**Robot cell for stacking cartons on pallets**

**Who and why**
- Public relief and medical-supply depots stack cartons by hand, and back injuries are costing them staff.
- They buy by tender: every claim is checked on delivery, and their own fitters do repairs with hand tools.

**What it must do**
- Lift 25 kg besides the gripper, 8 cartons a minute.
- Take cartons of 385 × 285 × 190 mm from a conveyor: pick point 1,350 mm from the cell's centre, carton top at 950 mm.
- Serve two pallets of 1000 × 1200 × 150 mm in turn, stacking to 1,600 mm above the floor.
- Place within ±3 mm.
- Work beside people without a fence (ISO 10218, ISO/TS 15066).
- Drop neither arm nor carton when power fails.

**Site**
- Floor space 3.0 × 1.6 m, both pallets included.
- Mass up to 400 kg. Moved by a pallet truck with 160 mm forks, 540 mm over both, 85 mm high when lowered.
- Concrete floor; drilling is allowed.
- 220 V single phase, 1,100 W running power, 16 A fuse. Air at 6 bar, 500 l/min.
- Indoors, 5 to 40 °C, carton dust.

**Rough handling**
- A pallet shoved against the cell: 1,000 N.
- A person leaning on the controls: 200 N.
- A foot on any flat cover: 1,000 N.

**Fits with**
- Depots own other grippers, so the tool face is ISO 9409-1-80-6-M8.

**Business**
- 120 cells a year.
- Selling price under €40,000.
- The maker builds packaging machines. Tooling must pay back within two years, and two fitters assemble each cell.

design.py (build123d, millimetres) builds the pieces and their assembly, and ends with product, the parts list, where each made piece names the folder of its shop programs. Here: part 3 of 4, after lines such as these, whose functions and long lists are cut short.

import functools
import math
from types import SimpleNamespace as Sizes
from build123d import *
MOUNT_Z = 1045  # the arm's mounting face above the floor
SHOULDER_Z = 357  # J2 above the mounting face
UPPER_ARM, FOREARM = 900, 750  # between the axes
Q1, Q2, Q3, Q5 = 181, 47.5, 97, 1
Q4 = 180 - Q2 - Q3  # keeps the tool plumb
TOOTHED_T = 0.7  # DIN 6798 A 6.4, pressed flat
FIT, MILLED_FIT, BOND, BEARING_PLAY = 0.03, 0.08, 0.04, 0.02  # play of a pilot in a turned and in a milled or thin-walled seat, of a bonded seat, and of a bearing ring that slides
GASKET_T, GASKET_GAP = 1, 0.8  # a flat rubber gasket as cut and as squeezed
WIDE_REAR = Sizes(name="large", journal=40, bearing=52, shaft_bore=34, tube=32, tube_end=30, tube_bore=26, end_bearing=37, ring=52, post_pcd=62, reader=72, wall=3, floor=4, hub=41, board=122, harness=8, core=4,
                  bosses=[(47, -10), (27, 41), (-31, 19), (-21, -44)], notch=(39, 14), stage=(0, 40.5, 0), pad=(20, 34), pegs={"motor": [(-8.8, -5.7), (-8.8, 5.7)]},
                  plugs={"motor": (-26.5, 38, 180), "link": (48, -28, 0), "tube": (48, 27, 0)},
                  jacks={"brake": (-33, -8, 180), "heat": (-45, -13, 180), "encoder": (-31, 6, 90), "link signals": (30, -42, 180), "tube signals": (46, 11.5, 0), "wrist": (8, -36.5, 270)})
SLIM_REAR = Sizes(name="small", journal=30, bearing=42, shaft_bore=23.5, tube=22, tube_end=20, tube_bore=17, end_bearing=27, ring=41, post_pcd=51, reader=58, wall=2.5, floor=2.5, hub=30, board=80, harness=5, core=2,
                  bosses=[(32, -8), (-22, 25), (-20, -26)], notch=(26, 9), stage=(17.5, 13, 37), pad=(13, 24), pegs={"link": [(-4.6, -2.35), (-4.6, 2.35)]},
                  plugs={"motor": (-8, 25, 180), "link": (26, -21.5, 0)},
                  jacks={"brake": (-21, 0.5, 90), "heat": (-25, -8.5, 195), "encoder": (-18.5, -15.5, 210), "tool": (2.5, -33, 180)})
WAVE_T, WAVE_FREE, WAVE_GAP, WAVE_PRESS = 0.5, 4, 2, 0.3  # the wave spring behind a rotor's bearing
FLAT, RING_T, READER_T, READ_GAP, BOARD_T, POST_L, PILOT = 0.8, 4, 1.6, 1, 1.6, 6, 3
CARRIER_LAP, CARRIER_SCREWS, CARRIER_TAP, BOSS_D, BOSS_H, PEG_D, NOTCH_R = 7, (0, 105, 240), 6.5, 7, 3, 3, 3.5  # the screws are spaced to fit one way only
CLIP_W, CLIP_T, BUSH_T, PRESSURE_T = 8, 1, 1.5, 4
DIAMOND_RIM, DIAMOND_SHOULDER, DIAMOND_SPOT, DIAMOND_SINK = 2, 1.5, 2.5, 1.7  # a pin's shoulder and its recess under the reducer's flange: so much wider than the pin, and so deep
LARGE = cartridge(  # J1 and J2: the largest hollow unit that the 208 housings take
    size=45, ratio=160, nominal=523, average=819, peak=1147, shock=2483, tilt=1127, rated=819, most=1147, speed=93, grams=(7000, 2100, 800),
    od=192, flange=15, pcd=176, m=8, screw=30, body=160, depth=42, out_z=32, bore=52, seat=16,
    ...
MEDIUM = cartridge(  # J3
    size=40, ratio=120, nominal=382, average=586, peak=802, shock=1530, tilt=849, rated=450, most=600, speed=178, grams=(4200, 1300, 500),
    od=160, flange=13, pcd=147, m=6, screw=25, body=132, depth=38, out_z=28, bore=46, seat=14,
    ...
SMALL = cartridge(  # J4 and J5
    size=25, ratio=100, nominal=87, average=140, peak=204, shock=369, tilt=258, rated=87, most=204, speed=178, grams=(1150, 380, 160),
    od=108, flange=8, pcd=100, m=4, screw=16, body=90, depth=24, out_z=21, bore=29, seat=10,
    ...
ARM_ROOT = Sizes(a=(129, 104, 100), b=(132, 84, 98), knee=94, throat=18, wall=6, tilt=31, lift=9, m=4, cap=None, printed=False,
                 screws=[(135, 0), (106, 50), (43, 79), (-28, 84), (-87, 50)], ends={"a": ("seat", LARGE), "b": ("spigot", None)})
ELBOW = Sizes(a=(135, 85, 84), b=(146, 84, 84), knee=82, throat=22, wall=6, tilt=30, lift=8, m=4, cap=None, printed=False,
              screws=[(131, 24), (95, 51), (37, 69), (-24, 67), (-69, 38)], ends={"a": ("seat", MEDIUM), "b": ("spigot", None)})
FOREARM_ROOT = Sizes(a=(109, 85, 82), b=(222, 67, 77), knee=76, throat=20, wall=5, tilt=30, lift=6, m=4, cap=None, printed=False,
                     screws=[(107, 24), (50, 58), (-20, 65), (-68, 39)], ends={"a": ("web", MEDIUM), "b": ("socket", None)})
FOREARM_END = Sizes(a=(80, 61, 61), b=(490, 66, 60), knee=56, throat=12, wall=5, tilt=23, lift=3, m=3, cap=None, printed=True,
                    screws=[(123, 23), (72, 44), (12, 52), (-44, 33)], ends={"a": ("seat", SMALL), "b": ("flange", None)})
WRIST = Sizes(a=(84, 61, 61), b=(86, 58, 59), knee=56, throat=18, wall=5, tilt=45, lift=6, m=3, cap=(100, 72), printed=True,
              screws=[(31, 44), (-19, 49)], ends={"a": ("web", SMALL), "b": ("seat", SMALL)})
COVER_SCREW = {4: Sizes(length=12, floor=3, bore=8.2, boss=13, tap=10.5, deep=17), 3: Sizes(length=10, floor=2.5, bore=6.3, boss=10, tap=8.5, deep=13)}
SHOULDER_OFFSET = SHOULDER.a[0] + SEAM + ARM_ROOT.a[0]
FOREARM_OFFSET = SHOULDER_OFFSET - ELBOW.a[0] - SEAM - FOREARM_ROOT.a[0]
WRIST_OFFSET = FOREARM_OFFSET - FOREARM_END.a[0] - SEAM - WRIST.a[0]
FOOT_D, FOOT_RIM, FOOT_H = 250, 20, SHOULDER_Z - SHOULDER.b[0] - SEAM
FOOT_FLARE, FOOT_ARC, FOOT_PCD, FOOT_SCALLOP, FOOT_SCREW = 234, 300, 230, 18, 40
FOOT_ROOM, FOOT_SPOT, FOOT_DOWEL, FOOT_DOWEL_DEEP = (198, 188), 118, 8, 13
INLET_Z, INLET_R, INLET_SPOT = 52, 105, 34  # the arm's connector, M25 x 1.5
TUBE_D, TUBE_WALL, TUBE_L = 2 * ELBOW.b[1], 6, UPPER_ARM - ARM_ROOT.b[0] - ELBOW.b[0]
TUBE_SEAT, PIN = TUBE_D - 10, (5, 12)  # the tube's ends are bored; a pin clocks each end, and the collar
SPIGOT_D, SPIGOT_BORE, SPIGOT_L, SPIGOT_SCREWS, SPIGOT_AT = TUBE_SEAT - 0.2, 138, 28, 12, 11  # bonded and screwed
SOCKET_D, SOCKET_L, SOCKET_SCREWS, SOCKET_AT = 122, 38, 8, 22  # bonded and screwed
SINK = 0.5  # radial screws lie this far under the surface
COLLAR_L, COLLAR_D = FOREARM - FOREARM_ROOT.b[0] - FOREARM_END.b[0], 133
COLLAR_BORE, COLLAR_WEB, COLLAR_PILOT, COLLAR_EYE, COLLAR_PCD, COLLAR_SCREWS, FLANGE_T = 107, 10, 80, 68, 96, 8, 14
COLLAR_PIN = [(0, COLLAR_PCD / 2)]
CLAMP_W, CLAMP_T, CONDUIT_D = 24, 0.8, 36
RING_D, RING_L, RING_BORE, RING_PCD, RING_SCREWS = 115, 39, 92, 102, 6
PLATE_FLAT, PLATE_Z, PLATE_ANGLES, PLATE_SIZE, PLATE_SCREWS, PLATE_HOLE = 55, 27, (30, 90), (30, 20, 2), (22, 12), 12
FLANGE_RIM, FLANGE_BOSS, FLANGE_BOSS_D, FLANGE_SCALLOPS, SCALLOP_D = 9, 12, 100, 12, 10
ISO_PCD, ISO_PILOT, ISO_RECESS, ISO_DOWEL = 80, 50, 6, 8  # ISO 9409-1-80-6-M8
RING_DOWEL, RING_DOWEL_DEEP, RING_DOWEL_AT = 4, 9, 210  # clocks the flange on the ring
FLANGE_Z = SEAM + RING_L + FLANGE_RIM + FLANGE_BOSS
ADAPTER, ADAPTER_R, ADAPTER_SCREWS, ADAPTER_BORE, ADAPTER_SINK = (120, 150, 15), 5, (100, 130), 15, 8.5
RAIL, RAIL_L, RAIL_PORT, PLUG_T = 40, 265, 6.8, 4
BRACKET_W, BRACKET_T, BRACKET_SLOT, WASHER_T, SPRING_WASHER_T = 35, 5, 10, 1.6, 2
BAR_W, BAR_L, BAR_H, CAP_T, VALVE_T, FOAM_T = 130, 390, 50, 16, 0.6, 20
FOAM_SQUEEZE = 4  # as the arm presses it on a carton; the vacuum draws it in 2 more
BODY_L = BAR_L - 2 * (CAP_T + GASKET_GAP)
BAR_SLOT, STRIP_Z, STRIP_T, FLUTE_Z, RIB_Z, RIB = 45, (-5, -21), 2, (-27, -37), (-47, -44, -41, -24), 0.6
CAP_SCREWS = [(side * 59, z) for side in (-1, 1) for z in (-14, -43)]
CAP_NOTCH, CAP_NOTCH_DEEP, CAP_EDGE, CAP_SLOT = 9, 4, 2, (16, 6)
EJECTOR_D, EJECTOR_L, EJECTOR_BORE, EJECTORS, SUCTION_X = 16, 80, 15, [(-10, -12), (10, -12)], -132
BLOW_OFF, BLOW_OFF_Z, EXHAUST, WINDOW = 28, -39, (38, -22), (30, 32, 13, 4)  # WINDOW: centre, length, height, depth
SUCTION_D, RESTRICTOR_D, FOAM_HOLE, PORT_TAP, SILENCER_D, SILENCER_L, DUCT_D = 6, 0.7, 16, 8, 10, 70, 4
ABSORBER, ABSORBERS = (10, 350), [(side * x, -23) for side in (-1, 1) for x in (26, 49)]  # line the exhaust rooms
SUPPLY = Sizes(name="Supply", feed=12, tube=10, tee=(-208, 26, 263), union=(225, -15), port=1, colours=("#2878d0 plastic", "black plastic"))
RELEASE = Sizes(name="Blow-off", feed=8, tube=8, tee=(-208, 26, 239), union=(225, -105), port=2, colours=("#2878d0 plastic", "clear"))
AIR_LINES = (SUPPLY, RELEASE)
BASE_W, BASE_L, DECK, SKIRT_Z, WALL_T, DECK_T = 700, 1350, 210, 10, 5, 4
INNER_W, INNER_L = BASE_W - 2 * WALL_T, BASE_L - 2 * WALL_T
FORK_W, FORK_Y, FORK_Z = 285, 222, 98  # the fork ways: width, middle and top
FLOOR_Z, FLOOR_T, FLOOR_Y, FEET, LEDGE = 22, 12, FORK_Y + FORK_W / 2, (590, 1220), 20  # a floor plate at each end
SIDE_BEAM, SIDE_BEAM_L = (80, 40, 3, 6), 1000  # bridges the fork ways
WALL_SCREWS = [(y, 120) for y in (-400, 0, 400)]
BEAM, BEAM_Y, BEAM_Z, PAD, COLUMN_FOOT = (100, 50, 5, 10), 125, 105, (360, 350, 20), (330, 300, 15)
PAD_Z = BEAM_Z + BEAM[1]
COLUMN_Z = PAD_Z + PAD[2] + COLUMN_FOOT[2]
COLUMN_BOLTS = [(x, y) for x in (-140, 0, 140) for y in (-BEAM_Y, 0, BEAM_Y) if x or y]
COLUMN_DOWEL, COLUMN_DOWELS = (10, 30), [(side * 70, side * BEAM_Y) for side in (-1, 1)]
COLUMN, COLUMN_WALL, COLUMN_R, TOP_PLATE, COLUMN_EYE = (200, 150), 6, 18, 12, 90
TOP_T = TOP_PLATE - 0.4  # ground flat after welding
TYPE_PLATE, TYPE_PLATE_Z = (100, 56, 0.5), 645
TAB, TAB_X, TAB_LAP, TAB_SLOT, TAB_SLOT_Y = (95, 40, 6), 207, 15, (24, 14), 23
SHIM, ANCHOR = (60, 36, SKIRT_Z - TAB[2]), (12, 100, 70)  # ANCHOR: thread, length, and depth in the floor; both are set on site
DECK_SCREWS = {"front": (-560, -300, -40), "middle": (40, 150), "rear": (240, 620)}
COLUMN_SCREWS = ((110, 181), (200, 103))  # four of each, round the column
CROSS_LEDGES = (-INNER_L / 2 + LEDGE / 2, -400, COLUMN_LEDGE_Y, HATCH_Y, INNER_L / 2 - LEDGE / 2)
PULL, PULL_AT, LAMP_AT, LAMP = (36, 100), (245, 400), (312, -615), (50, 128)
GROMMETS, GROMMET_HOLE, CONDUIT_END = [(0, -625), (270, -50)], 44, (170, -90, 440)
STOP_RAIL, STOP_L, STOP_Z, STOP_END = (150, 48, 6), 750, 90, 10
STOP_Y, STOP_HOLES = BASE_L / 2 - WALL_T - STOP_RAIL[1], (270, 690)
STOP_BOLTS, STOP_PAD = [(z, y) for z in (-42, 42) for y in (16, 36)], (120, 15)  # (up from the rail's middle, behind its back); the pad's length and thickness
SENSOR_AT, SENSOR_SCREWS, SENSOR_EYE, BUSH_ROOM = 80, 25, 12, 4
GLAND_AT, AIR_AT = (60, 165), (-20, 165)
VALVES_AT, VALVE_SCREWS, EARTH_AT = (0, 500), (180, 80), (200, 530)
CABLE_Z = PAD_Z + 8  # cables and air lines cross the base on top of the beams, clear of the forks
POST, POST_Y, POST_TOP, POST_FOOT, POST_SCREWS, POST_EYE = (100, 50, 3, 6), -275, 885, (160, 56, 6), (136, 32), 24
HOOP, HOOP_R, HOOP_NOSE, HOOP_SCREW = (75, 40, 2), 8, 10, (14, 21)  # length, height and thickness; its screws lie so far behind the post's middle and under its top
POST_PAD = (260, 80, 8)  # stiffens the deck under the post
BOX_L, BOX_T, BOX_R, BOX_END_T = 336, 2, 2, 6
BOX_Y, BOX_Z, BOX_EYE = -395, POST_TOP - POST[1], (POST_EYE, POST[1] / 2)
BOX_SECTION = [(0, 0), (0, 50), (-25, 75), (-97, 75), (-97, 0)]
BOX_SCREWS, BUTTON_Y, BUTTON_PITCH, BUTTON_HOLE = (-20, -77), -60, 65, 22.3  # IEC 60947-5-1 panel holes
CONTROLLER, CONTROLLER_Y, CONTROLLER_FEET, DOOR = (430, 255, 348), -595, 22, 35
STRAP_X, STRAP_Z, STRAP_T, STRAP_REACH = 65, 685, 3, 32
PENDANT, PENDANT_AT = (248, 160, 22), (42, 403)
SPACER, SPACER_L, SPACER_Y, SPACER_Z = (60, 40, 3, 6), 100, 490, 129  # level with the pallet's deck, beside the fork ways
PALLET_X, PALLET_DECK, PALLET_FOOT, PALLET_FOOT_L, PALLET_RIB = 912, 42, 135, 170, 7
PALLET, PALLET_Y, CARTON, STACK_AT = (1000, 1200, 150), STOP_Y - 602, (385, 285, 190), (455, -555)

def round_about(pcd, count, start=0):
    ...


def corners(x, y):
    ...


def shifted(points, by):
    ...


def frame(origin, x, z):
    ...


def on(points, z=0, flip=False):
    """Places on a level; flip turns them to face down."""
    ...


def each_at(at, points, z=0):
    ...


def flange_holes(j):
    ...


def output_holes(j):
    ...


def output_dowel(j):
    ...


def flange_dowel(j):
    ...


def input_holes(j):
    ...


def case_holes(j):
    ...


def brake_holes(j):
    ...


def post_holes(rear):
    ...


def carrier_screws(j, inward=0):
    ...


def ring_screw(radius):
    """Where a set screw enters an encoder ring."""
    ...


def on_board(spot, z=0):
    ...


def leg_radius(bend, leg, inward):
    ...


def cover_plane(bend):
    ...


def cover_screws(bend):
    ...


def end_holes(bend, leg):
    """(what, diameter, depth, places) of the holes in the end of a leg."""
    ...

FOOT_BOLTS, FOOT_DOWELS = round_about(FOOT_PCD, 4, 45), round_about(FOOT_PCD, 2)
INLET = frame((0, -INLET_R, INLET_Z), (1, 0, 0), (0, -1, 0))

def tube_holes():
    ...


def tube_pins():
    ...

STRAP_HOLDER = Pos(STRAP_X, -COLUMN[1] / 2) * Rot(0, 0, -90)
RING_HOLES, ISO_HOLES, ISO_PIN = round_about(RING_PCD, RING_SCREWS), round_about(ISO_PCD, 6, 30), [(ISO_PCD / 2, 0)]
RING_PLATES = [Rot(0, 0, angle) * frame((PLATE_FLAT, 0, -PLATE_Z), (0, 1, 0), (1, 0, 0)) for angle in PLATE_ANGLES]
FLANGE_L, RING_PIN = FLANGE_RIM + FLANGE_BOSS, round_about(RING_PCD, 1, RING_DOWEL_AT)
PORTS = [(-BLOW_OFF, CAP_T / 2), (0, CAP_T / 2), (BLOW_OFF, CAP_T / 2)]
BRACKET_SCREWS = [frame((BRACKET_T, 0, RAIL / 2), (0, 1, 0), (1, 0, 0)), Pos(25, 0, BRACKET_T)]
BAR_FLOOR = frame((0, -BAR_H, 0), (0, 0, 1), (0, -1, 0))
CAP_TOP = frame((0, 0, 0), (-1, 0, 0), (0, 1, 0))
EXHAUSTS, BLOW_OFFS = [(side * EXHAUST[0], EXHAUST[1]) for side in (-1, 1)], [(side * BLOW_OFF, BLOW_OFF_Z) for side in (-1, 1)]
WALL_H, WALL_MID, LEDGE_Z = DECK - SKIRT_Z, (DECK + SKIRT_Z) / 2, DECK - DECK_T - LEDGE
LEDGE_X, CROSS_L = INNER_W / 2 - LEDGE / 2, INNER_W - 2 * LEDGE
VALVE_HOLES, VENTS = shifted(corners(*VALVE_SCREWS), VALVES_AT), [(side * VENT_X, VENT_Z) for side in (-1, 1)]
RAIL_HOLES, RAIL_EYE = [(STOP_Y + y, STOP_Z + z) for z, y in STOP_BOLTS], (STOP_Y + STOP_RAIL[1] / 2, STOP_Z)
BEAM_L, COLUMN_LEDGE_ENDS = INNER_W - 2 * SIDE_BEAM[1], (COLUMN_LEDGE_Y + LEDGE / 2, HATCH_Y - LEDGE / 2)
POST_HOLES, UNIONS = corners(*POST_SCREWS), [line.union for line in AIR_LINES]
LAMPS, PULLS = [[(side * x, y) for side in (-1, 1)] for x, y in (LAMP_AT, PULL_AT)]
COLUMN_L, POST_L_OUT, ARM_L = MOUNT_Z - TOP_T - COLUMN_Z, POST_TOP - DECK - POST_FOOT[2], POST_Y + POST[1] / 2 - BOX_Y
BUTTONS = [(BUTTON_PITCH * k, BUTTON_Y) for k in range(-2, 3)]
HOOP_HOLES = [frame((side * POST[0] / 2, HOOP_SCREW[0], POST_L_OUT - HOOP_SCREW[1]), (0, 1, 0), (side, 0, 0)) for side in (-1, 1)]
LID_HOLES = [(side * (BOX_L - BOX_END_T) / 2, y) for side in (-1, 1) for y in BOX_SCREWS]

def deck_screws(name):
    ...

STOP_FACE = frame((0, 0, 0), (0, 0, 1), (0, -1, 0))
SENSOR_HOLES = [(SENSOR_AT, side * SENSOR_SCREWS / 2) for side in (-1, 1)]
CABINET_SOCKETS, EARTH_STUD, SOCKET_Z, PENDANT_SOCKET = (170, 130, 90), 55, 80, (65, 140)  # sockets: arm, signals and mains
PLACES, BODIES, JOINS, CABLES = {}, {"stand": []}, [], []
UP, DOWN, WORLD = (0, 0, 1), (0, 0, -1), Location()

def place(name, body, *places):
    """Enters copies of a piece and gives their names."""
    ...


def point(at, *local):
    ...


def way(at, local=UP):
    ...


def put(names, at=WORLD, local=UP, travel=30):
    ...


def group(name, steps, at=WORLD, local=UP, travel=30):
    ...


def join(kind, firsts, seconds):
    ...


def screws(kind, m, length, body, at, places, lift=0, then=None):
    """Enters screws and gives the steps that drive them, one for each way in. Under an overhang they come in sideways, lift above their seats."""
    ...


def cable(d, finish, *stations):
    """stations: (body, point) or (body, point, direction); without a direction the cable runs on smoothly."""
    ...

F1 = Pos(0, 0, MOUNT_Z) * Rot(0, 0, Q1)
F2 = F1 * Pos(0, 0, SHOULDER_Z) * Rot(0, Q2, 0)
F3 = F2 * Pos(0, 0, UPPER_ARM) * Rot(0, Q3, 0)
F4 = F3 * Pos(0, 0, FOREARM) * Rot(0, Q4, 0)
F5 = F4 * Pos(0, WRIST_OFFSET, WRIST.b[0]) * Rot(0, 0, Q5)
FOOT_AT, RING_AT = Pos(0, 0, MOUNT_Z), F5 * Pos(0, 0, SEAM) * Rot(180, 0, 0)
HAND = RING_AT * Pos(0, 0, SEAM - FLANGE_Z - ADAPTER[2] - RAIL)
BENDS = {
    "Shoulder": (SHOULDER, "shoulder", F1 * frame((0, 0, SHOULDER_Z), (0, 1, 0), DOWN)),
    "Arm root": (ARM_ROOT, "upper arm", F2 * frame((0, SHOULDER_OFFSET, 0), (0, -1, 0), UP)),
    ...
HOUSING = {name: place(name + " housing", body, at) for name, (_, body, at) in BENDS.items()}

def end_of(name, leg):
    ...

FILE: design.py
def axis(name, j, bend, leg, web, output, parent, turns, limits):
    """One driven joint: its cartridge sits in a leg of a bend, and its output is fixed to the web of the neighbouring link."""
    at = end_of(bend, leg) * Pos(0, 0, -j.mouth)
    return Sizes(name=name, j=j, bend=bend, body=BENDS[bend][1], at=at, web=web, out=web * Pos(0, 0, j.out_z - PILOT) * Rot(180, 0, 0), output=output, parent=parent, turns=turns, limits=limits)


AXES = [axis("J1", LARGE, "Shoulder", "b", FOOT_AT * Pos(0, 0, FOOT_H), "stand", "stand", way(F1), (-90 - Q1, 270 - Q1)),
        axis("J2", LARGE, "Arm root", "a", end_of("Shoulder", "a"), "shoulder", "shoulder", way(F2, (0, 1, 0)), (-135 - Q2, 135 - Q2)),
        axis("J3", MEDIUM, "Elbow", "a", end_of("Forearm root", "a"), "forearm", "upper arm", way(F3, (0, 1, 0)), (-160 - Q3, 160 - Q3)),
        axis("J4", SMALL, "Forearm", "a", end_of("Wrist", "a"), "wrist", "forearm", way(F4, (0, 1, 0)), (-180 - Q4, 180 - Q4)),
        axis("J5", SMALL, "Wrist", "b", RING_AT, "tool", "wrist", way(F5), (-180 - Q5, 180 - Q5))]
J1, J2, J3, J4, J5 = AXES


def bearing_pair(name, turning, fixed, at):
    return place(name + " inner ring", turning, at), place(name + " outer ring", fixed, at)


def set_screw(body, ring_at, tip):
    at = ring_at * ring_screw(tip + 4)
    return put(place("Set screw M2.5x4", body, at), at, UP, 15)


def fit_rear(a, rotor):
    """Brake, encoder, carrier and board; each comes off again by its screws."""
    j, rear, at, fixed, kind = a.j, a.j.rear, a.at, a.body, a.j.rear.name
    reader_at, fast_at, slow_at = at * Pos(0, 0, j.z_reader), at * Pos(0, 0, j.z_reader + READ_GAP), a.out * Pos(0, 0, j.z_ring - RING_T)
    steps = [put(place(f"Brake {j.size} body", fixed, at) + place(f"Brake {j.size} disc", rotor, at), at, DOWN, 70), *screws("Cap", j.brake_m, 16, fixed, at, on(brake_holes(j), j.z_rear - 9, True)),
             put(place(f"Encoder {kind} motor ring", rotor, fast_at), at, DOWN), set_screw(rotor, fast_at, rear.journal / 2 - FLAT),
             put(place("Standoff", fixed, *[at * p for p in on(post_holes(rear), j.z_brake, True)]), at, DOWN, 10), put(place(f"Encoder {kind} reader", fixed, reader_at), at, DOWN),
             *screws("Button", 3, 6, fixed, reader_at, on(post_holes(rear), -READER_T, True)),
             put(place(f"Encoder {kind} output ring", a.output, slow_at), at, DOWN), set_screw(a.output, slow_at, (rear.tube_end - BEARING_PLAY) / 2)]
    a.board_at = at * Pos(0, 0, j.z_board) * Rot(180, 0, 0)
    carrier, (inner, outer) = place(f"Drive carrier {j.size}", fixed, at), bearing_pair(f"Tube bearing {kind}", a.output, fixed, at * Pos(0, 0, j.z_floor))
    bush, pad = place(f"Hub bush {kind}", fixed, a.board_at * Pos(0, 0, BOARD_T)), place(f"Thermal pad {kind}", fixed, a.board_at * on_board(rear.stage))
    join("press", outer + bush, carrier)
    join("glue", pad, carrier)  # by its own tack
    clip_at = a.board_at * Pos(*rear.bosses[0], BOARD_T + POST_L)
    return steps + [*group(a.name + " carrier", [{"put": carrier}, put(inner + outer, at, UP, 60), put(bush, at, DOWN), put(pad, at, DOWN)], at, DOWN, 70), *screws("Button", 3, 8, fixed, at, carrier_screws(j)),
                    put(place(f"Drive board {kind}", fixed, a.board_at), at, DOWN), *screws("Button", 3, 6, fixed, a.board_at, on(rear.bosses[1:], BOARD_T)),
                    put(place("Standoff", fixed, clip_at * Pos(0, 0, -POST_L)), at, DOWN, 10), put(place(f"Harness clip {kind}", fixed, clip_at), at, DOWN),
                    *screws("Button", 3, 6, fixed, clip_at, [Pos(0, 0, 2 * CLIP_T)])]

def fit_cartridge(a):
    """Builds a cartridge on the bench, pushes it into its housing, and closes the seam. The pilots centre it; the diamond pins only clock it, and are pressed in with their lands square to the radius."""
    j, rear, at, fixed, rotor = a.j, a.j.rear, a.at, a.body, a.name + " rotor"
    n, length = j.size, j.out_z - j.z_board + 25
    a.housing, a.flange, a.generator = place(f"Reducer {n} housing", fixed, at), place(f"Reducer {n} output", a.output, a.out), place(f"Reducer {n} wave generator", rotor, at)
    tube, dowel = place(f"Cable tube {n}", a.output, a.out), place(f"Diamond pin {j.dowel}", a.output, a.out * Pos(*output_dowel(j)[0], j.out_z))
    shaft, a.rotor, case = place(f"Rotor shaft {n}", rotor, at), place(f"Rotor {n}", rotor, at), place(f"Motor case {n}", fixed, at)
    a.stator, windings = place(f"Stator {n}", fixed, at), place(f"Stator {n} windings", fixed, at)
    (inner, outer), spring = bearing_pair(f"Bearing {rear.name}", rotor, fixed, at * Pos(0, 0, j.z_bearing)), place(f"Wave spring {rear.name}", fixed, at * Pos(0, 0, j.z_lip - WAVE_PRESS))
    pin, seal = place(f"Shouldered diamond pin {j.dowel}", fixed, at * Pos(*flange_dowel(j)[0], -DIAMOND_SINK)), place(f"Seam seal {n}", fixed, at)
    for kind_of_join, first, second in (("glue", tube, a.flange), ("press", dowel, a.flange), ("glue", a.rotor, shaft), ("glue", a.stator, case), ("press", inner, shaft), ("press", pin + seal, HOUSING[a.bend])):
        join(kind_of_join, first, second)
    motor = [{"put": case}, put(spring, at, UP, 70), put(a.stator + windings, at, UP, 70)]
    bench = [{"put": a.housing + a.flange + a.generator}, put(tube, at, DOWN, length), put(dowel, at, UP, 10), put(shaft, at, DOWN, length),
             *screws("Cap", j.in_m, 10, rotor, at, on(input_holes(j), j.z_in - PILOT, True)), put(a.rotor, at, DOWN, length), put(inner + outer, at, DOWN, 70), *group(a.name + " motor", motor, at, DOWN, length),
             *screws("Cap", j.case_m, j.case_screw, fixed, at, on(case_holes(j), -j.depth - j.case_flange, True)), *fit_rear(a, rotor)]
    return [put(pin, at, UP, 40), *group(a.name + " cartridge", bench, at, UP, length + 20), *screws("Cap", j.m, j.screw, fixed, at, on(flange_holes(j), j.flange)), put(seal, at, UP, 15)]


def output_screws(a):
    ring_at = a.web * Pos(0, 0, -PILOT - a.j.web - PRESSURE_T)
    return [put(place(f"Pressure ring {a.j.size}", a.output, ring_at), ring_at, DOWN, 200), *screws("Cap", a.j.out_m, a.j.out_screw, a.output, ring_at, on(output_holes(a.j), 0, True))]


def radial_pins(body, at, places, into):
    """They lie as far under the surface as the screws beside them."""
    pins = place("Dowel {}x{}".format(*PIN), body, *[at * p * Pos(0, 0, -SINK - PIN[1]) for p in places])
    for pin, piece in zip(pins, into):
        join("press", [pin], [piece])
    return [put(pins, at * places[0], UP, 15)]


def fit_cover(name):
    bend, body, at = BENDS[name]
    face = at * cover_plane(bend).location
    gasket, cover = place(name + " gasket", body, face), place(name + " cover", body, at)
    return [put(gasket, *((at, DOWN) if bend.cap else (face, UP)), 120), put(cover, *((at, DOWN) if bend.cap else (face, UP)), 150),
            *screws("Button", bend.m, COVER_SCREW[bend.m].length, body, face, on(cover_screws(bend), GASKET_GAP + COVER_SCREW[bend.m].floor))]


# ---------------------------------------------------------------- base, column and controls
EARTH_LUG = Pos(*EARTH_AT, FLOOR_Z + FLOOR_T + TOOTHED_T)
TABS = [Rot(0, 0, turn) * Pos(x, BASE_L / 2, SHIM[2]) for turn in (180, 0) for x in (-TAB_X, TAB_X)]


def build_base():
    floors = place("Floor plate", "stand", *[Rot(0, 0, turn) * Pos(0, 0, FLOOR_Z) for turn in (180, 0)])
    sides = place("Side wall", "stand", *[frame((x, 0, 0), (0, 1, 0), (1, 0, 0)) for x in (-BASE_W / 2, INNER_W / 2)])
    faces = [frame((0, side * INNER_L / 2, 0), (-side, 0, 0), (0, side, 0)) for side in (-1, 1)]
    ends = place("Front wall", "stand", faces[0]) + place("Rear wall", "stand", faces[1])
    bridges = place("Side beam", "stand", *[frame((side * (INNER_W - SIDE_BEAM[1]) / 2, -side * SIDE_BEAM_L / 2, FORK_Z + SIDE_BEAM[0] / 2), UP, (0, side, 0)) for side in (-1, 1)])
    beams = place("Cross beam", "stand", *[frame((-BEAM_L / 2, y, BEAM_Z + BEAM[1] / 2), (0, 1, 0), (1, 0, 0)) for y in (-BEAM_Y, BEAM_Y)])
    pad, dowels = place("Column pad", "stand", Pos(0, 0, PAD_Z)), place("Dowel {}x{}".format(*COLUMN_DOWEL), "stand", *on(COLUMN_DOWELS, PAD_Z + PAD[2] - COLUMN_DOWEL[1] / 2 - 2))
    corner_pads = place("Stop pad", "stand", *[frame((x, 0, 0), (0, 1, 0), (1, 0, 0)) for x in (-INNER_W / 2, INNER_W / 2 - STOP_PAD[1])])
    ledges = place("Side ledge", "stand", *on([(-LEDGE_X, 0), (LEDGE_X, 0)], LEDGE_Z))
    crosses = place("Cross ledge", "stand", *on([(0, y) for y in CROSS_LEDGES], LEDGE_Z))
    inner = place("Column ledge", "stand", *on([(side * COLUMN_SCREWS[1][0], 0) for side in (-1, 1)], LEDGE_Z))
    tabs = place("Anchor tab", "stand", *TABS)
    for first, second in ((floors, sides), (sides, ends), (beams, bridges), (pad, beams), (crosses, ledges), (inner, crosses[2:4]), (corner_pads, floors[1:] + ends[1:]),
                          *(([floors[k], *tabs[2 * k:2 * k + 2]], [ends[k]]) for k in (0, 1)), *(([bridges[k], corner_pads[k], ledges[k]], [sides[k]]) for k in (0, 1))):
        join("weld", first, second)  # MIG fillets
    join("press", dowels, pad)
    steps = [{"put": sides[:1]}, put(floors, local=(1, 0, 0)), put(sides[1:], local=(1, 0, 0)), put(ends[:1], faces[0]), put(ends[1:], faces[1]), put(corner_pads, travel=180), put(ledges)]
    for side, bridge in zip((-1, 1), bridges):
        steps += [put([bridge], local=(-side, 0, 0), travel=60), *screws("Button", 4, 8, "stand", WORLD, [frame((side * BASE_W / 2, y, z), (0, 1, 0), (side, 0, 0)) for y, z in WALL_SCREWS])]
        spacers = place("Pallet spacer", "stand", *[frame((side * (BASE_W + SPACER[0]) / 2, y - SPACER_L / 2, SPACER_Z), (1, 0, 0), (0, 1, 0)) for y in (-SPACER_Y, SPACER_Y)])
        join("weld", spacers, [sides[side > 0]])
        steps.append(put(spacers, local=(side, 0, 0)))
    steps += [put(beams, travel=120), put(pad, travel=80), put(dowels), put(crosses), put(inner), put(tabs, local=DOWN),
              put(place("Levelling foot", "stand", *on(corners(*FEET))), local=DOWN, travel=70), put(place("Nut M16", "stand", *on(corners(*FEET), FLOOR_Z + FLOOR_T)), travel=30)]
    for face, wall in zip(faces, ends):
        steps.append(put(vents := place("Vent", "stand", *[face * p for p in on(VENTS, WALL_T)]), face))
        join("snap", vents, [wall])
    steps += [put(place("Mains gland", "stand", faces[1] * Pos(*GLAND_AT, WALL_T)) + place("Air inlet", "stand", faces[1] * Pos(*AIR_AT, WALL_T)), faces[1]),
              put(place("Valve set", "stand", Pos(*VALVES_AT, FLOOR_Z + FLOOR_T)), travel=200), *screws("Cap", 5, 12, "stand", WORLD, on(VALVE_HOLES, FLOOR_Z + FLOOR_T + 4)),
              put(place("Toothed washer", "stand", EARTH_LUG * Pos(0, 0, -TOOTHED_T)), travel=200), put(place("Earth lug", "stand", EARTH_LUG), travel=200), *screws("Cap", 6, 12, "stand", EARTH_LUG, [Pos(0, 0, 1)])]
    for side in (-1, 1):
        wall = frame((side * BASE_W / 2, STOP_Y, STOP_Z), (0, 0, -side), (side, 0, 0))
        rail_at = wall * Pos(0, 0, STOP_END)
        rail, plate = place("Stop rail", "stand", rail_at), place("Stop plate", "stand", wall * Pos(0, STOP_RAIL[1] / 2))
        join("weld", rail, plate)
        bench = [{"put": rail}, put(plate, wall, DOWN), put(place("Pallet sensor", "stand", rail_at * STOP_FACE * Pos(SENSOR_AT, 0, -STOP_RAIL[2])), wall, (0, 1, 0), 60),
                 *screws("Sunk", 3, 12, "stand", rail_at * STOP_FACE, on(SENSOR_HOLES))]
        steps += [*group(f"stop rail {'right' if side > 0 else 'left'}", bench, wall), *screws("Cap", 10, 30, "stand", wall, on(STOP_BOLTS, STOP_END))]
        bush = place("Sensor bush", "stand", *[wall * p for p in on([(0, STOP_RAIL[1] / 2)], -WALL_T, True)])
        join("snap", bush, [sides[side > 0]])
        steps.append({"put": bush, "path": [[-100 * side, 0, 0], [0, -100, 0], [0, 0, 250]]})
    return group("base", steps)


def anchor_base():
    """Once the base is level on its feet, shims fill the gap under each tab and an anchor draws it down."""
    holes = [tab * Pos(0, TAB_SLOT_Y) for tab in TABS]
    shims = [put(place("Shim", "stand", at * Pos(0, 0, -SHIM[2])), at, (1, 0, 0), 90) for at in holes]
    return shims + [put(place("Floor anchor", "stand", *[at * Pos(0, 0, TAB[2]) for at in holes]), travel=ANCHOR[1])]


def build_column():
    foot, tube, top = place("Column foot", "stand", Pos(0, 0, COLUMN_Z - COLUMN_FOOT[2])), place("Column", "stand", Pos(0, 0, COLUMN_Z)), place("Column top", "stand", Pos(0, 0, MOUNT_Z - TOP_T))
    dowels = place(f"Dowel {FOOT_DOWEL}x20", "stand", *on(FOOT_DOWELS, MOUNT_Z - TOP_T + 1))
    plate = place("Type plate", "stand", frame((-COLUMN[0] / 2, 0, TYPE_PLATE_Z), (0, -1, 0), (-1, 0, 0)))
    join("weld", tube, foot + top)
    join("press", dowels, top)
    join("glue", plate, tube)
    return [*group("column", [{"put": foot}, put(tube), put(top), put(dowels), put(plate, local=(-1, 0, 0))], travel=60), *screws("Cap", 12, 30, "stand", WORLD, on(COLUMN_BOLTS, COLUMN_Z), 80)]


BOX_AT, POST_AT = Pos(0, BOX_Y, BOX_Z), Pos(0, POST_Y, DECK + POST_FOOT[2])
PANEL = BOX_AT * Pos(0, 0, BOX_SECTION[2][1])
CONTROLS = ("Push button", "Selector", "Emergency stop", "Selector", "Push button")


def build_post():
    foot, post = place("Post foot", "stand", Pos(0, POST_Y, DECK)), place("Post", "stand", POST_AT)
    arm, box = place("Post arm", "stand", frame((0, BOX_Y, POST_TOP - POST[1] / 2), (-1, 0, 0), (0, 1, 0))), place("Button box", "stand", BOX_AT)
    ends = place("Box end", "stand", *[BOX_AT * Pos(side * (BOX_L - BOX_END_T) / 2, 0) for side in (-1, 1)])
    join("weld", post, foot + arm)
    join("weld", box, arm + ends)
    steps = [{"put": foot}, put(post), put(arm, local=(0, -1, 0)), *group("button box", [{"put": box}, put(ends, local=DOWN, travel=80)], local=(0, -1, 0))]
    steps += [put(place("Cable hoop", "stand", POST_AT * Pos(0, HOOP_SCREW[0], POST_L_OUT - HOOP_SCREW[1])), local=(0, 1, 0)), *screws("Button", 4, 8, "stand", POST_AT, [p * Pos(0, 0, HOOP[2]) for p in HOOP_HOLES])]
    bush = place("Box bush", "stand", BOX_AT * frame((0, -BOX_T, BOX_EYE[1]), (1, 0, 0), (0, -1, 0)))
    join("snap", bush, box)
    steps.append({"put": bush, "path": [[0, -20, 0], [0, 0, -80]]})
    for name, at in zip(CONTROLS, each_at(PANEL, BUTTONS)):
        steps += [put(place(name + " body", "stand", at) + place(name + " head", "stand", at)), put(place(name + " contacts", "stand", at), local=DOWN, travel=80)]
    return steps + [put(place("Box lid", "stand", BOX_AT), local=DOWN, travel=10), *screws("Button", 3, 8, "stand", BOX_AT, on(LID_HOLES, 0, True))]


def build_deck():
    level = Pos(0, 0, DECK - DECK_T)
    front, middle, hatch = place("Front deck", "stand", level), place("Middle deck", "stand", level), place("Hatch", "stand", level)
    grommets, pulls = place("Grommet", "stand", *on(GROMMETS, DECK)), place("Flush pull", "stand", *on(PULLS, DECK))
    join("snap", grommets, front)
    join("snap", pulls, hatch)
    pad = place("Post pad", "stand", pad_at := level * Pos(0, POST_Y, -POST_PAD[2]))
    join("weld", pad, front)
    bench = [{"put": front}, put(pad, local=DOWN), *group("post", build_post()), *screws("Sunk", 6, 20, "stand", POST_AT, on(POST_HOLES)), put(grommets),
             *(put(place(line.name + " union", "stand", Pos(*line.union, DECK))) for line in AIR_LINES)]
    bush = place("Post bush", "stand", pad_at * Rot(180, 0, 0))
    join("snap", bush, pad)
    bench.append(put(bush, local=DOWN))
    bench += [put(place("Lamp base", "stand", at) + place("Lamp lens", "stand", at)) for at in on(LAMPS, DECK)]
    bench += [put(place("Nut M12", "stand", *on(LAMPS, DECK - DECK_T, True)), local=DOWN)]
    return [{"group": "front deck", "steps": bench}, {"put": ["@front deck"], "path": [[0, 0, 40], [0, -200, 0]]}, {"put": middle, "path": [[0, 0, 20], [0, 200, 0]]}, put(hatch), put(pulls),
            *screws("Sunk", 4, 12, "stand", WORLD, on([p for name in DECK_SCREWS for p in deck_screws(name)], DECK))]


CABINET_AT = Pos(0, CONTROLLER_Y, DECK)
PENDANT_FACE = CABINET_AT * frame((PENDANT_AT[0], -18, PENDANT_AT[1] - DECK), (1, 0, 0), (0, -1, 0))


def set_controller():
    w, depth, h = CONTROLLER
    feet = place("Controller foot", "stand", *each_at(CABINET_AT, shifted(corners(w - 60, depth - 60), (0, depth / 2))))
    join("rests", feet, ["Front deck-1"])
    return [put(feet + place("Controller cabinet", "stand", CABINET_AT) + place("Controller handle", "stand", *[CABINET_AT * Pos(0, depth / 2 + 10, CONTROLLER_FEET + h) * Rot(0, 0, turn) * Pos(-145, 0) for turn in (0, 180)])
                + place("Controller vent", "stand", *[CABINET_AT * frame((side * w / 2, 150, 250), (0, side, 0), (side, 0, 0)) for side in (-1, 1)])
                + place("Controller lock", "stand", CABINET_AT * frame((164, 0, 302), (1, 0, 0), (0, -1, 0))) + place("Pendant", "stand", PENDANT_FACE)
                + place("Pendant glass", "stand", PENDANT_FACE * Pos(0, 5, PENDANT[2] - 1)) + place("Pendant stop", "stand", PENDANT_FACE * Pos(PENDANT[0] / 2 + 24, PENDANT[1] / 2 - 34, PENDANT[2] - 6)), travel=100)]


# ---------------------------------------------------------------- arm
def build_arm():
    foot = [{"put": place("Foot", "stand", FOOT_AT)}, put(place("Arm connector", "stand", FOOT_AT * INLET), FOOT_AT * INLET)]
    shoulder = [{"put": HOUSING["Shoulder"]}, *fit_cartridge(J1), *group("foot", foot, local=DOWN), *output_screws(J1)]
    steps = [*group("shoulder", shoulder), *screws("Cap", 10, FOOT_SCREW, "stand", FOOT_AT, on(FOOT_BOLTS, FOOT_RIM), 100)]

    tube_at = F2 * Pos(0, SHOULDER_OFFSET, ARM_ROOT.b[0]) * Rot(0, 0, -90)
    tube = place("Upper arm tube", "upper arm", tube_at)
    join("glue", tube, HOUSING["Arm root"] + HOUSING["Elbow"])  # epoxy on both spigots
    upper = [{"put": HOUSING["Arm root"]}, put(tube, F2, UP, 40), put(HOUSING["Elbow"], F2, UP, 40), *radial_pins("upper arm", tube_at, tube_pins(), HOUSING["Arm root"] + HOUSING["Elbow"]),
             *screws("Sunk", 5, 12, "upper arm", tube_at, [p * Pos(0, 0, -SINK) for p in tube_holes()]), *fit_cartridge(J2), *fit_cartridge(J3)]
    steps += [*group("upper arm", upper, J2.web), *output_screws(J2)]

    collar_at, (socket, pin_hole) = F3 * Pos(0, FOREARM_OFFSET, FOREARM_ROOT.b[0]) * Rot(0, 0, 90), [holes[3] for holes in end_holes(FOREARM_ROOT, "b")]
    collar, pin = place("Forearm collar", "forearm", collar_at), place("Dowel {}x{}".format(*PIN), "forearm", collar_at * Pos(*COLLAR_PIN[0], COLLAR_L - PIN[1] / 2))
    join("glue", collar, HOUSING["Forearm root"])  # retaining compound takes up the spigot's play
    join("press", pin, HOUSING["Forearm"])
    fore = [{"put": HOUSING["Forearm"]}, put(pin, F3, DOWN), put(collar, F3, DOWN),
            *screws("Cap", 5, 20, "forearm", collar_at, on(round_about(COLLAR_PCD, COLLAR_SCREWS, 22.5), COLLAR_L - COLLAR_WEB, True)), put(place("Collar seal", "forearm", collar_at), F3, DOWN, 50),
            put(HOUSING["Forearm root"], F3, DOWN, 50), *radial_pins("forearm", end_of("Forearm root", "b"), pin_hole, collar),
            *screws("Sunk", 5, 12, "forearm", end_of("Forearm root", "b"), [p * Pos(0, 0, -SINK) for p in socket]), *fit_cartridge(J4)]
    steps += [*group("forearm", fore, J3.at), *output_screws(J3), put(HOUSING["Wrist"], J4.at), *output_screws(J4), *fit_cartridge(J5)]

    cup = [{"put": place("Tool ring", "tool", RING_AT)}]
    for name, plate in zip(("Hand button", "Tool socket"), RING_PLATES):
        cup += [put(place(name, "tool", RING_AT * plate), RING_AT * plate), *screws("Sunk", 2.5, 8, "tool", RING_AT * plate, on(corners(*PLATE_SCREWS), PLATE_SIZE[2]))]
    flange_at = RING_AT * Pos(0, 0, -RING_L)
    pin = place(f"Dowel {RING_DOWEL}x16", "tool", flange_at * Pos(*RING_PIN[0], RING_DOWEL_DEEP - 16))
    join("press", pin, cup[0]["put"])
    steps += [*group("tool ring", cup + [put(pin, RING_AT, DOWN)], RING_AT, DOWN), *output_screws(J5), put(place("Tool flange", "tool", flange_at), RING_AT, DOWN), *screws("Cap", 4, 16, "tool", flange_at, on(RING_HOLES, -FLANGE_RIM, True))]
    return steps + [step for name in BENDS for step in fit_cover(name)]


# ---------------------------------------------------------------- tool
BAR_FRAMES = [HAND * frame((0, side * BAR_W / 2, 0), (0, 1, 0), (1, 0, 0)) for side in (-1, 1)]
INLETS = [bar * Rot(0, 180, 0) * Pos(0, 0, BODY_L / 2 + GASKET_GAP) for bar in BAR_FRAMES]
BRACKETS = [[HAND * Pos(0, side * BAR_W / 2 + slot) * Rot(0, 0, turn) * Pos((ADAPTER_SCREWS[0] + RAIL) / 2, 0) for turn in (0, 180) for slot in (-BAR_SLOT, BAR_SLOT)] for side in (-1, 1)]


def build_bar(bar, inlet, brackets):
    body, floor = place("Bar body", "tool", bar), bar * BAR_FLOOR
    ejectors = place("Ejector", "tool", *each_at(bar, EJECTORS, -BODY_L / 2))
    nuts = place("Slot nut", "tool", *[at * Pos(BRACKET_SCREWS[1].position.X, 0) for at in brackets])
    absorbers = place("Absorber", "tool", *each_at(bar, ABSORBERS))
    steps = [{"put": body}, put(ejectors, bar, DOWN, EJECTOR_L + 5), put(absorbers, bar, UP, BODY_L), put(nuts[:2], bar, UP, 120), put(nuts[2:], bar, DOWN, 120)]
    for name, at in (("Inlet cap", inlet), ("Closed cap", bar * Pos(0, 0, BODY_L / 2 + GASKET_GAP))):
        steps += [put(place("Cap gasket", "tool", at * Pos(0, 0, -GASKET_GAP)), at), put(cap := place(name, "tool", at), at), *screws("Cap", 4, 25, "tool", at, on(CAP_SCREWS, CAP_T - CAP_NOTCH_DEEP))]
        if name == "Inlet cap":
            silencers, ports = place("Silencer", "tool", *each_at(at, EXHAUSTS, CAP_T - WINDOW[3])), each_at(at * CAP_TOP, PORTS)
            join("press", silencers, cap)
            steps += [put(silencers, at, UP, SILENCER_L + 5), *(put(place(line.name + " fitting", "tool", ports[line.port]), HAND) for line in AIR_LINES), put(place("Port plug", "tool", ports[0]), HAND)]
    plate, foam = place("Valve plate", "tool", floor), place("Foam pad", "tool", floor * Pos(0, 0, VALVE_T))
    sides = [bar * frame((side * (BAR_W / 2 - STRIP_T), sum(STRIP_Z) / 2, 0), UP, (side, 0, 0)) for side in (-1, 1)]
    strips = place("Side strip", "tool", *sides)
    join("press", ejectors, body)
    join("glue", plate + strips + absorbers, body)
    join("glue", foam, plate)
    return steps + [put(plate, floor), put(foam, floor), *(put([strip], at) for strip, at in zip(strips, sides))]


def build_tool():
    top = HAND * Pos(0, 0, RAIL + ADAPTER[2])
    adapter, dowel = place("Adapter plate", "tool", top), place(f"Dowel {ISO_DOWEL}x20", "tool", top * Pos(*ISO_PIN[0], -12))
    join("press", dowel, adapter)
    hand = [*group("front bar", build_bar(BAR_FRAMES[0], INLETS[0], BRACKETS[0])), *group("rear bar", build_bar(BAR_FRAMES[1], INLETS[1], BRACKETS[1]))]
    brackets = BRACKETS[0] + BRACKETS[1]
    for side in (1, -1):
        at = HAND * frame((side * ADAPTER_SCREWS[0] / 2, 0, RAIL / 2), (-1, 0, 0), (0, 1, 0))
        rail, plugs = place("Cross rail", "tool", at), place("Rail plug", "tool", at * Pos(0, 0, RAIL_L / 2), at * Pos(0, 0, -RAIL_L / 2) * Rot(180, 0, 0))
        mine = [b for k, b in enumerate(brackets) if (k % 4 < 2) == (side > 0)]
        nuts = place("Slot nut", "tool", *[b * BRACKET_SCREWS[0] * Pos(0, 0, -BRACKET_T) for b in mine], *[HAND * Pos(side * ADAPTER_SCREWS[0] / 2, y * ADAPTER_SCREWS[1] / 2, RAIL) * Rot(0, 0, 90) for y in (-1, 1)])
        join("press", plugs, rail)
        bench = [{"put": rail}, put(nuts, at, UP, RAIL_L), put(plugs[:1], at), put(plugs[1:], at, DOWN), put(place("Bracket", "tool", *mine), HAND, (side, 0, 0))]
        hand += group(f"rail {'outer' if side > 0 else 'inner'}", bench + bracket_screws(mine, BRACKET_SCREWS[0]), HAND)
    hand += bracket_screws(brackets, BRACKET_SCREWS[1])
    return [*group("adapter", [{"put": adapter}, put(dowel, HAND)], HAND, DOWN), *screws("Cap", 8, 20, "tool", top, on(ISO_HOLES, ADAPTER_SINK - ADAPTER[2], True)),
            *group("hand", hand, HAND, DOWN), *screws("Cap", 8, 16, "tool", top, on(corners(*ADAPTER_SCREWS), -ADAPTER_SINK), 30)]


def bracket_screws(brackets, seat):
    seats = [at * seat for at in brackets]
    return [put(place("Washer M8", "tool", *seats), seats[0], UP, 10), put(place("Spring washer", "tool", *[at * Pos(0, 0, WASHER_T) for at in seats]), seats[0], UP, 10),
            *screws("Cap", 8, 20, "tool", WORLD, [at * Pos(0, 0, WASHER_T + SPRING_WASHER_T) for at in seats])]


# ---------------------------------------------------------------- conduit clamps: along the link, and the holder's direction about it
UPPER_CLAMP = Sizes(name="168", r=TUBE_D / 2, taper=0, lock=-135, reach=134)
ROOT_CLAMP = Sizes(name="136", r=leg_radius(FOREARM_ROOT, "b", SOCKET_AT), taper=1.1, lock=180, reach=105)
FORE_CLAMP = Sizes(name="126", r=leg_radius(FOREARM_END, "b", 245), taper=0.15, lock=180, reach=105)
STRAP_AT = Pos(0, 0, STRAP_Z) * STRAP_HOLDER
CLAMPS = [(UPPER_CLAMP, "upper arm", "Upper arm tube-1", F2 * Pos(0, SHOULDER_OFFSET, ARM_ROOT.b[0] + SPIGOT_AT) * Rot(0, 0, 180)),
          (UPPER_CLAMP, "upper arm", "Upper arm tube-1", F2 * Pos(0, SHOULDER_OFFSET, UPPER_ARM - ELBOW.b[0] - SPIGOT_AT) * Rot(0, 0, 180)),
          (ROOT_CLAMP, "forearm", "Forearm root housing-1", F3 * Pos(0, FOREARM_OFFSET, FOREARM_ROOT.b[0] - SOCKET_AT) * Rot(0, 0, 255)),
          (FORE_CLAMP, "forearm", "Forearm housing-1", F3 * Pos(0, FOREARM_OFFSET, FOREARM - FOREARM_END.b[0] + 245) * Rot(0, 0, 255))]


def fit_clamps():
    strap = place("Column strap", "stand", Pos(0, 0, STRAP_Z))
    join("clamp", strap, ["Column-1"])
    steps = [{"put": strap, "in_place": "opened"}]
    for clamp, body, link, at in CLAMPS:
        liner, band = [place(f"Clamp {clamp.name} {part}", body, at) for part in ("liner", "band")]
        join("clamp", liner, [link])
        steps.append({"put": liner + band, "in_place": "opened"})
        steps += [put(place(f"Clamp {clamp.name} {part}", body, side), side, (1, 0, 0)) for part, side in (("lock", at * Rot(0, 0, clamp.lock)), ("holder", at))]
    return steps + [put(place(line.name + " tee", "tool", HAND * Pos(*line.tee)), HAND, (-1, 0, 0)) for line in AIR_LINES]


# ---------------------------------------------------------------- pallets and cartons
FOAM_Z = -BAR_H - VALVE_T - FOAM_T + FOAM_SQUEEZE  # the foam's face on a carton


def set_work():
    pallets = place("Pallet", "stand", *on([(-PALLET_X, PALLET_Y), (PALLET_X, PALLET_Y)]))
    steps, below = [put(pallets)], pallets[1:] * 8
    for layer in range(4):
        cartons = place("Carton", "stand", *on([(STACK_AT[0] + (i + 0.5) * CARTON[0], STACK_AT[1] + (k + 0.5) * CARTON[1]) for i in range(2) for k in range(4)], PALLET[2] + layer * CARTON[2]))
        JOINS.extend([carton, under, "rests"] for carton, under in zip(cartons, below))
        steps, below = steps + [put([carton]) for carton in cartons], cartons
    return steps + [put(place("Carton", "tool", HAND * Pos(0, 0, FOAM_Z - CARTON[2])), HAND, DOWN)]


ORDER = [*build_base(), *build_column(), *build_deck(), *build_arm(), *build_tool(), *fit_clamps(), *set_controller(), *anchor_base(), *set_work()]

# ================================================================ hoses and wiring
def lay_air():
    """The conduit carries a supply and a blow-off line from the valves to the tees over the tool."""
    holders = [(body, point(at, clamp.reach, 0, 0), way(at)) for clamp, body, _, at in CLAMPS]
    mouth, outward = HAND * Pos(SUPPLY.tee[0] + 48, SUPPLY.tee[1], (SUPPLY.tee[2] + RELEASE.tee[2]) / 2), way(HAND, (-1, 0, 0))
    # The conduit is corrugated, and both lines run on inside it
    cable(CONDUIT_D, BLACK, ("stand", CONDUIT_END, rising := (-0.5, -0.1, 1)), ("stand", point(STRAP_AT, STRAP_REACH, 0, -30), UP), ("stand", point(STRAP_AT, STRAP_REACH, 0, 15), UP),
          ("stand", (5, -118, 830)), ("stand", (-65, -140, 965)), ("stand", (-80, -178, 1066)), ("shoulder", (-42, -255, 1163)), ("shoulder", (53, -335, 1255)), ("shoulder", (108, -355, 1385)),
          ("upper arm", (85, -310, 1510)), holders[0], holders[1], ("upper arm", (-766, -140, 2223)), ("upper arm", (-845, -40, 2195)), ("forearm", (-835, 40, 2085)), ("forearm", (-770, 75, 1950)), holders[2], holders[3],
          ("forearm", (-1040, 120, 1555)), ("wrist", (-1150, 215, 1490)), ("tool", point(mouth), outward))
    for line, lane in zip(AIR_LINES, (1, -1)):
        tee, seat, (feed, finish) = HAND * Pos(*line.tee), line.feed + 4, line.colours
        cable(line.feed, feed, ("tool", point(mouth, 15, 0, 7 * lane), outward), ("tool", point(tee, seat, 0, 0), outward))
        for inlet, side in zip(INLETS, (-1, 1)):
            end = inlet * CAP_TOP * Pos(*PORTS[line.port])
            cable(line.tube, finish, ("tool", point(tee, 0, seat * side, 0), way(HAND, (0, side, 0))), ("tool", point(tee, 0, (seat + 14) * side, 0), way(HAND, (0, side, 0))), ("tool", point(tee, -4, 68 * side, -45), way(HAND, DOWN)),
                  ("tool", point(end, 0, 0, 35), way(end, DOWN)), ("tool", point(end, 0, 0, 4), way(end, DOWN)))
        (x, y), across, ahead, bend = line.union, line.union[0] - 10 + 10 * lane, (0, -1, 0), 3 * line.feed
        stand_cable(line.feed, feed, ((15 - 14 * lane, VALVES_AT[1] - 35, 85), ahead), (85 + 5 * lane, 375 - 12 * lane, 135), ((across, 230, CABLE_Z), ahead), ((across, BEAM_Y - BEAM[0] / 2, CABLE_Z), ahead),
                    ((x, y + bend, DECK - 24 - bend), ahead), ((x, y, DECK - 24), UP), ((x, y, DECK - 8), UP))
        stand_cable(line.feed, feed, ((x, y, DECK), UP), ((x, y, DECK + 40), UP), ((CONDUIT_END[0], CONDUIT_END[1] + 7 * lane, CONDUIT_END[2]), rising))
    stand_cable(SUPPLY.feed, SUPPLY.colours[0], ((-AIR_AT[0], BASE_L / 2 - 10, AIR_AT[1]), (0, -1, 0)), ((-AIR_AT[0], BASE_L / 2 - 26, AIR_AT[1]), (0, -1, 0)), ((-50, VALVES_AT[1] + 22, 115), (0, -1, 0)))


def stand_cable(d, finish, *stations):
    cable(d, finish, *[("stand", *s) if len(s) == 2 else ("stand", s) for s in stations])


def lay_stand_wiring():
    """Behind the fork ways the cables come down from the beams to the valves, the sensors and the earth screw. Ties hold them to the frame"""
    arm, signals, mains, earth = [(x, CONTROLLER_Y + CONTROLLER[1] + 20, DECK + SOCKET_Z) for x in (*CABINET_SOCKETS, EARTH_STUD)]
    (x, y), back, ahead, top = GROMMETS[1], (0, 1, 0), (0, -1, 0), BOX_Z + BOX_SECTION[2][1] - 47
    behind = FLOOR_Y + 10
    stand_cable(12, "black rubber", (arm, back), (168, -265, 350), (132, -225, 552), (40, -222, 800), ((30, -222, POST_TOP), UP), (20, -232, 1020), (point(FOOT_AT * INLET, 0, 0, 52), back))
    stand_cable(10, "black rubber", (mains, back), (205, -205, 290), ((x - 8, y - 6, DECK + 15), DOWN), ((x - 8, y - 6, DECK - 8), DOWN), ((x - 12, y + 40, CABLE_Z), back), ((x - 12, behind, CABLE_Z), back), (150, 540, 175), (0, 590, 178),
                ((-GLAND_AT[0], BASE_L / 2 - 15, GLAND_AT[1]), back), ((-GLAND_AT[0], BASE_L / 2 + 27, GLAND_AT[1]), back))
    stand_cable(4, "#5fa032 plastic", (earth, back), (200, -195, 275), ((x - 10, y + 8, DECK + 15), DOWN), ((x - 10, y + 8, DECK - 8), DOWN), ((x - 26, y + 55, CABLE_Z), back), ((x - 26, behind, CABLE_Z), back),
                (point(EARTH_LUG, 0, -32, 3), back), (point(EARTH_LUG, 0, -12, 3), back))
    split = (x + 6, y + 6, DECK - 12)
    forward = [(split, DOWN), ((x + 6, y - 35, CABLE_Z), ahead), ((x + 6, -BEAM_Y - BEAM[0] / 2, CABLE_Z), ahead)]
    rearward = [(split, DOWN), ((x + 6, y + 50, CABLE_Z), back), ((x + 6, behind, CABLE_Z), back)]
    stand_cable(10, "grey rubber", (signals, back), (225, -215, 290), ((x + 6, y + 6, DECK + 15), DOWN), (split, DOWN))
    stand_cable(7, "grey rubber", *forward, ((150, POST_Y, 130), (-1, 0, 0)), ((0, POST_Y, DECK - 30), UP), ((0, POST_Y, BOX_Z - 20), UP), ((0, POST_Y - 45, BOX_Z + POST[1] / 2), ahead), ((0, BOX_Y - 5, BOX_Z + POST[1] / 2), ahead), ((0, BOX_Y + BUTTON_Y + 20, top + 5), ahead))
    for across, _ in BUTTONS:
        for up, finish in ((10, "#c0281e plastic"), (4, "#2878d0 plastic")) * bool(across):
            stand_cable(1.8, finish, ((0, BOX_Y - 20, BOX_Z + POST[1] / 2 + up - 4), (across, 0, 0)), ((across, BOX_Y + BUTTON_Y + 20, top + up), ahead))
    for side in (-1, 1):
        stand_cable(5, "grey rubber", *forward, (side * 90 + 190, -400, 150), (side * 290, LAMP_AT[1] + 60, 130), ((side * LAMP_AT[0], LAMP_AT[1], DECK - 30), UP), ((side * LAMP_AT[0], LAMP_AT[1], DECK + 10), UP))
        stand_cable(4, "grey rubber", *rearward, (side * 40 + 220, 560, 110), ((side * 130 + 160, RAIL_EYE[0] - 6, STOP_Z), (side, 0, 0)), ((side * (INNER_W / 2 - 25), RAIL_EYE[0], STOP_Z), (side, 0, 0)),
                    ((side * (BASE_W / 2 + 20), RAIL_EYE[0], STOP_Z), (side, 0, 0)), ((side * (BASE_W / 2 + STOP_END + SENSOR_AT - 11), STOP_Y + STOP_RAIL[2] + 10, STOP_Z), (side, 0, 0)))
    stand_cable(6, "grey rubber", *rearward, (215, 470, 115), ((70, VALVES_AT[1], 80), (-1, 0, 0)))
    stand_cable(7, "black rubber", (point(PENDANT_FACE, 15 - PENDANT[0] / 2, -PENDANT[1] / 2, PENDANT[2] / 2), DOWN), (-82, -672, 245), (-58, -705, 185), (10, -712, 161), (129, -702, 184), (240, -660, 245), (285, -595, 310),
                (point(CABINET_AT, CONTROLLER[0] / 2 + 25, *PENDANT_SOCKET), (-1, 0, 0)))


PLUG_Z, JACK_Z = BOARD_T + 4.5, {"wrist": BOARD_T + 18, None: BOARD_T + 7.5}  # where a lead leaves its plug
OUT, BACK = (1, 0, 0), (-1, 0, 0)


def at_board(a, local, heading):
    return a.body, point(a.board_at, *local), way(a.board_at, heading)


def clip_end(rear):
    return rear.bosses[0][0] + CLIP_W / 2 + 1, 0, BOARD_T + POST_L + CLIP_T + rear.harness / 2


def tube_run(a):
    """From the clip on a board down the cable tube and out through the next link's web."""
    (_, _, high), r = clip_end(a.j.rear), 3 * a.j.rear.harness + 2
    return [at_board(a, clip_end(a.j.rear), BACK), at_board(a, (r, 0, high), BACK), at_board(a, (0, 0, high - r), DOWN), (a.output, point(a.web, 0, 0, -PILOT), way(a.board_at, DOWN))]


def into_plug(a, name):
    x, y, turn = a.j.rear.plugs[name]
    return [at_board(a, (x, y, PLUG_Z), way(Rot(0, 0, turn), BACK))]


def into_jack(a, name, d, source, least=0):
    """Level from the side of source, then down into an upright socket."""
    (x, y, _), low, r = a.j.rear.jacks[name], JACK_Z.get(name, JACK_Z[None]), 3 * d
    along, high = Vector(x - source[0], y - source[1]).normalized(), max(low + r, least)
    return [at_board(a, (x - r * along.X, y - r * along.Y, high), tuple(along)), *(at_board(a, (x, y, z), DOWN) for z in sorted({low, JACK_Z[None]}, reverse=True))]


def tail_from_clip(a, name, d):
    """Behind the clip a lead turns back to its socket."""
    rear, r = a.j.rear, 3 * d + 0.5
    (x, _, z), (to, y, _) = clip_end(rear), (rear.plugs | rear.jacks)[name]
    if name in rear.plugs:
        turn, high, end = x, PLUG_Z, into_plug(a, name)
    else:
        turn, y = max(x, to + r), max(y, -2 * r)
        high = max(z + math.sqrt(max(4 * r * r - y * y, 0)), JACK_Z.get(name, JACK_Z[None]) + 3 * d)
        end = into_jack(a, name, d, (turn, y), high)
    across = (0, y, high - z)
    cable(d, "black rubber", at_board(a, (x, 0, z), OUT), at_board(a, (turn + math.hypot(*across) / 2, y / 2, (z + high) / 2), across), at_board(a, (turn, y, high), BACK), *end)


def link_tails(a, split, heading):
    """Where a harness ends at a large board, it parts for the power plug and the signal plug."""
    cable(a.j.rear.core, "black rubber", start := at_board(a, split, heading), *into_plug(a, "link"))
    cable(3, "black rubber", start, *into_jack(a, "link signals", 3, split))
    return start


def lay_joint_leads(a):
    """The leads of motor, winding sensor, brake and encoder come up through the notch to sockets on the board's top."""
    j, rear, (x, y, _) = a.j, a.j.rear, a.j.rear.plugs["motor"]
    d, deep = round(0.4 * j.lead_d, 1), j.z_board - j.z_back + j.winding
    for (u, v), k, finish in zip(round_about(0.52 * j.lead_d, 3, 180), (1, -1, 0), ("#c0281e plastic", "white plastic", BLACK)):
        cable(d, finish, at_board(a, (u - j.lead_r, v, deep), UP), at_board(a, (u - j.lead_r, v, PLUG_Z + 2 - 3 * d), UP), at_board(a, (u - j.lead_r, v + 3 * d, PLUG_Z + 2), (0, 1, 0)),
              at_board(a, (x, y + k * (d + 1), PLUG_Z), OUT))
    side, inner, reader = rear.notch[1] / 3, -max(rear.notch[0] + 3.5, rear.reader / 2 + 1.5), j.z_board - j.z_reader
    for name, d, finish, start, way_up in (("heat", 1, "white plastic", (0.33 * j.lead_d - j.lead_r, 0, deep), (min(0.33 * j.lead_d - j.lead_r, inner + 2), 0, -BOSS_H)),
                                           ("brake", 1.2, "#c0281e plastic", (max(inner, 1 - j.brake / 2), side, j.z_board - j.z_brake), (inner, side, reader)),
                                           ("encoder", 1.4, "grey plastic", (1 - rear.reader / 2, -side, reader + READER_T), (inner, -side, -BOSS_H))):
        cable(d, finish, at_board(a, start, UP), at_board(a, way_up, UP), at_board(a, (*way_up[:2], JACK_Z[None]), UP), *into_jack(a, name, d, way_up))


def lay_arm_wiring():
    wide, slim, leg = WIDE_REAR.harness, SLIM_REAR.harness, (100, -30, 0)
    cable(wide, "black rubber", *tube_run(J1), ("stand", point(FOOT_AT, 0, -45, INLET_Z), (0, -1, 0)), ("stand", point(FOOT_AT * INLET, 0, 0, -10), (0, -1, 0)))
    cable(wide, "black rubber", *tube_run(J2), link_tails(J1, (78, -30, 42), DOWN))
    link_tails(J2, leg, BACK)
    cable(wide, "black rubber", at_board(J2, leg, OUT), ("upper arm", point(F2, 0, SHOULDER_OFFSET, UPPER_ARM / 2), way(F2)), link_tails(J3, leg, BACK))
    for a, name, d in ((J1, "tube", WIDE_REAR.core), (J1, "tube signals", 3), (J2, "tube", WIDE_REAR.core), (J2, "tube signals", 3), (J3, "wrist", WIDE_REAR.core), (J5, "tool", SLIM_REAR.core)):
        tail_from_clip(a, name, d)
    # J4 and J5 each have a fused feed of their own from the J3 board; the one for J5 passes through the clip and the tube of J4.
    fork = at_board(J4, (140, 0, -20), BACK)
    cable(wide, "black rubber", *tube_run(J3), ("forearm", point(F3, 0, FOREARM_OFFSET, 90), way(F3)), ("forearm", point(F3, 0, FOREARM_OFFSET, FOREARM / 2), way(F3)), fork)
    cable(slim, "black rubber", fork, *into_plug(J4, "link"))
    cable(slim, "black rubber", fork, *tube_run(J4), at_board(J5, (58, -10, -12), (-0.4, -0.5, 1)), *into_plug(J5, "link"))
    cable(slim, "black rubber", *tube_run(J5))
    for plate in RING_PLATES:
        cable(3, "black rubber", tube_run(J5)[-1], ("tool", point(RING_AT * plate, 0, 0, -16), way(RING_AT * plate)))
    for a in AXES:
        lay_joint_leads(a)


STEEL, CASTING, ALLOY, GREY, SILVER, BLACK = "mild steel S235", "aluminium A356", "aluminium 6061-T6", "#dcdedf paint", "#c3c6cc paint", "black plastic"
lay_air()
lay_stand_wiring()
lay_arm_wiring()


def pose(x, y, z, turn):
    """Joint values that bring the underside of the foam to a point, with the bars turned from x."""
    out = math.sqrt(x * x + y * y - WRIST_OFFSET ** 2)
    high = z - FOAM_Z + RAIL + ADAPTER[2] + FLANGE_Z + WRIST.b[0] - MOUNT_Z - SHOULDER_Z
    q1 = math.degrees(math.atan2(y, x) - math.atan2(WRIST_OFFSET, out))
    q3 = math.acos((out ** 2 + high ** 2 - UPPER_ARM ** 2 - FOREARM ** 2) / (2 * UPPER_ARM * FOREARM))
    q2, q3 = math.degrees(math.atan2(out, high) - math.atan2(FOREARM * math.sin(q3), UPPER_ARM + FOREARM * math.cos(q3))), math.degrees(q3)
    return {a.name: round(q, 2) for a, q in zip(AXES, (q1 - Q1, q2 - Q2, q3 - Q3, 180 - q2 - q3 - Q4, q1 - Q1 - turn))}


CONVEYOR, SET_DOWN, LAYER_Z = (-350, 1300), (-STACK_AT[0] - CARTON[0] / 2, STACK_AT[1] + 3.5 * CARTON[1]), PALLET[2] + CARTON[2] + 1
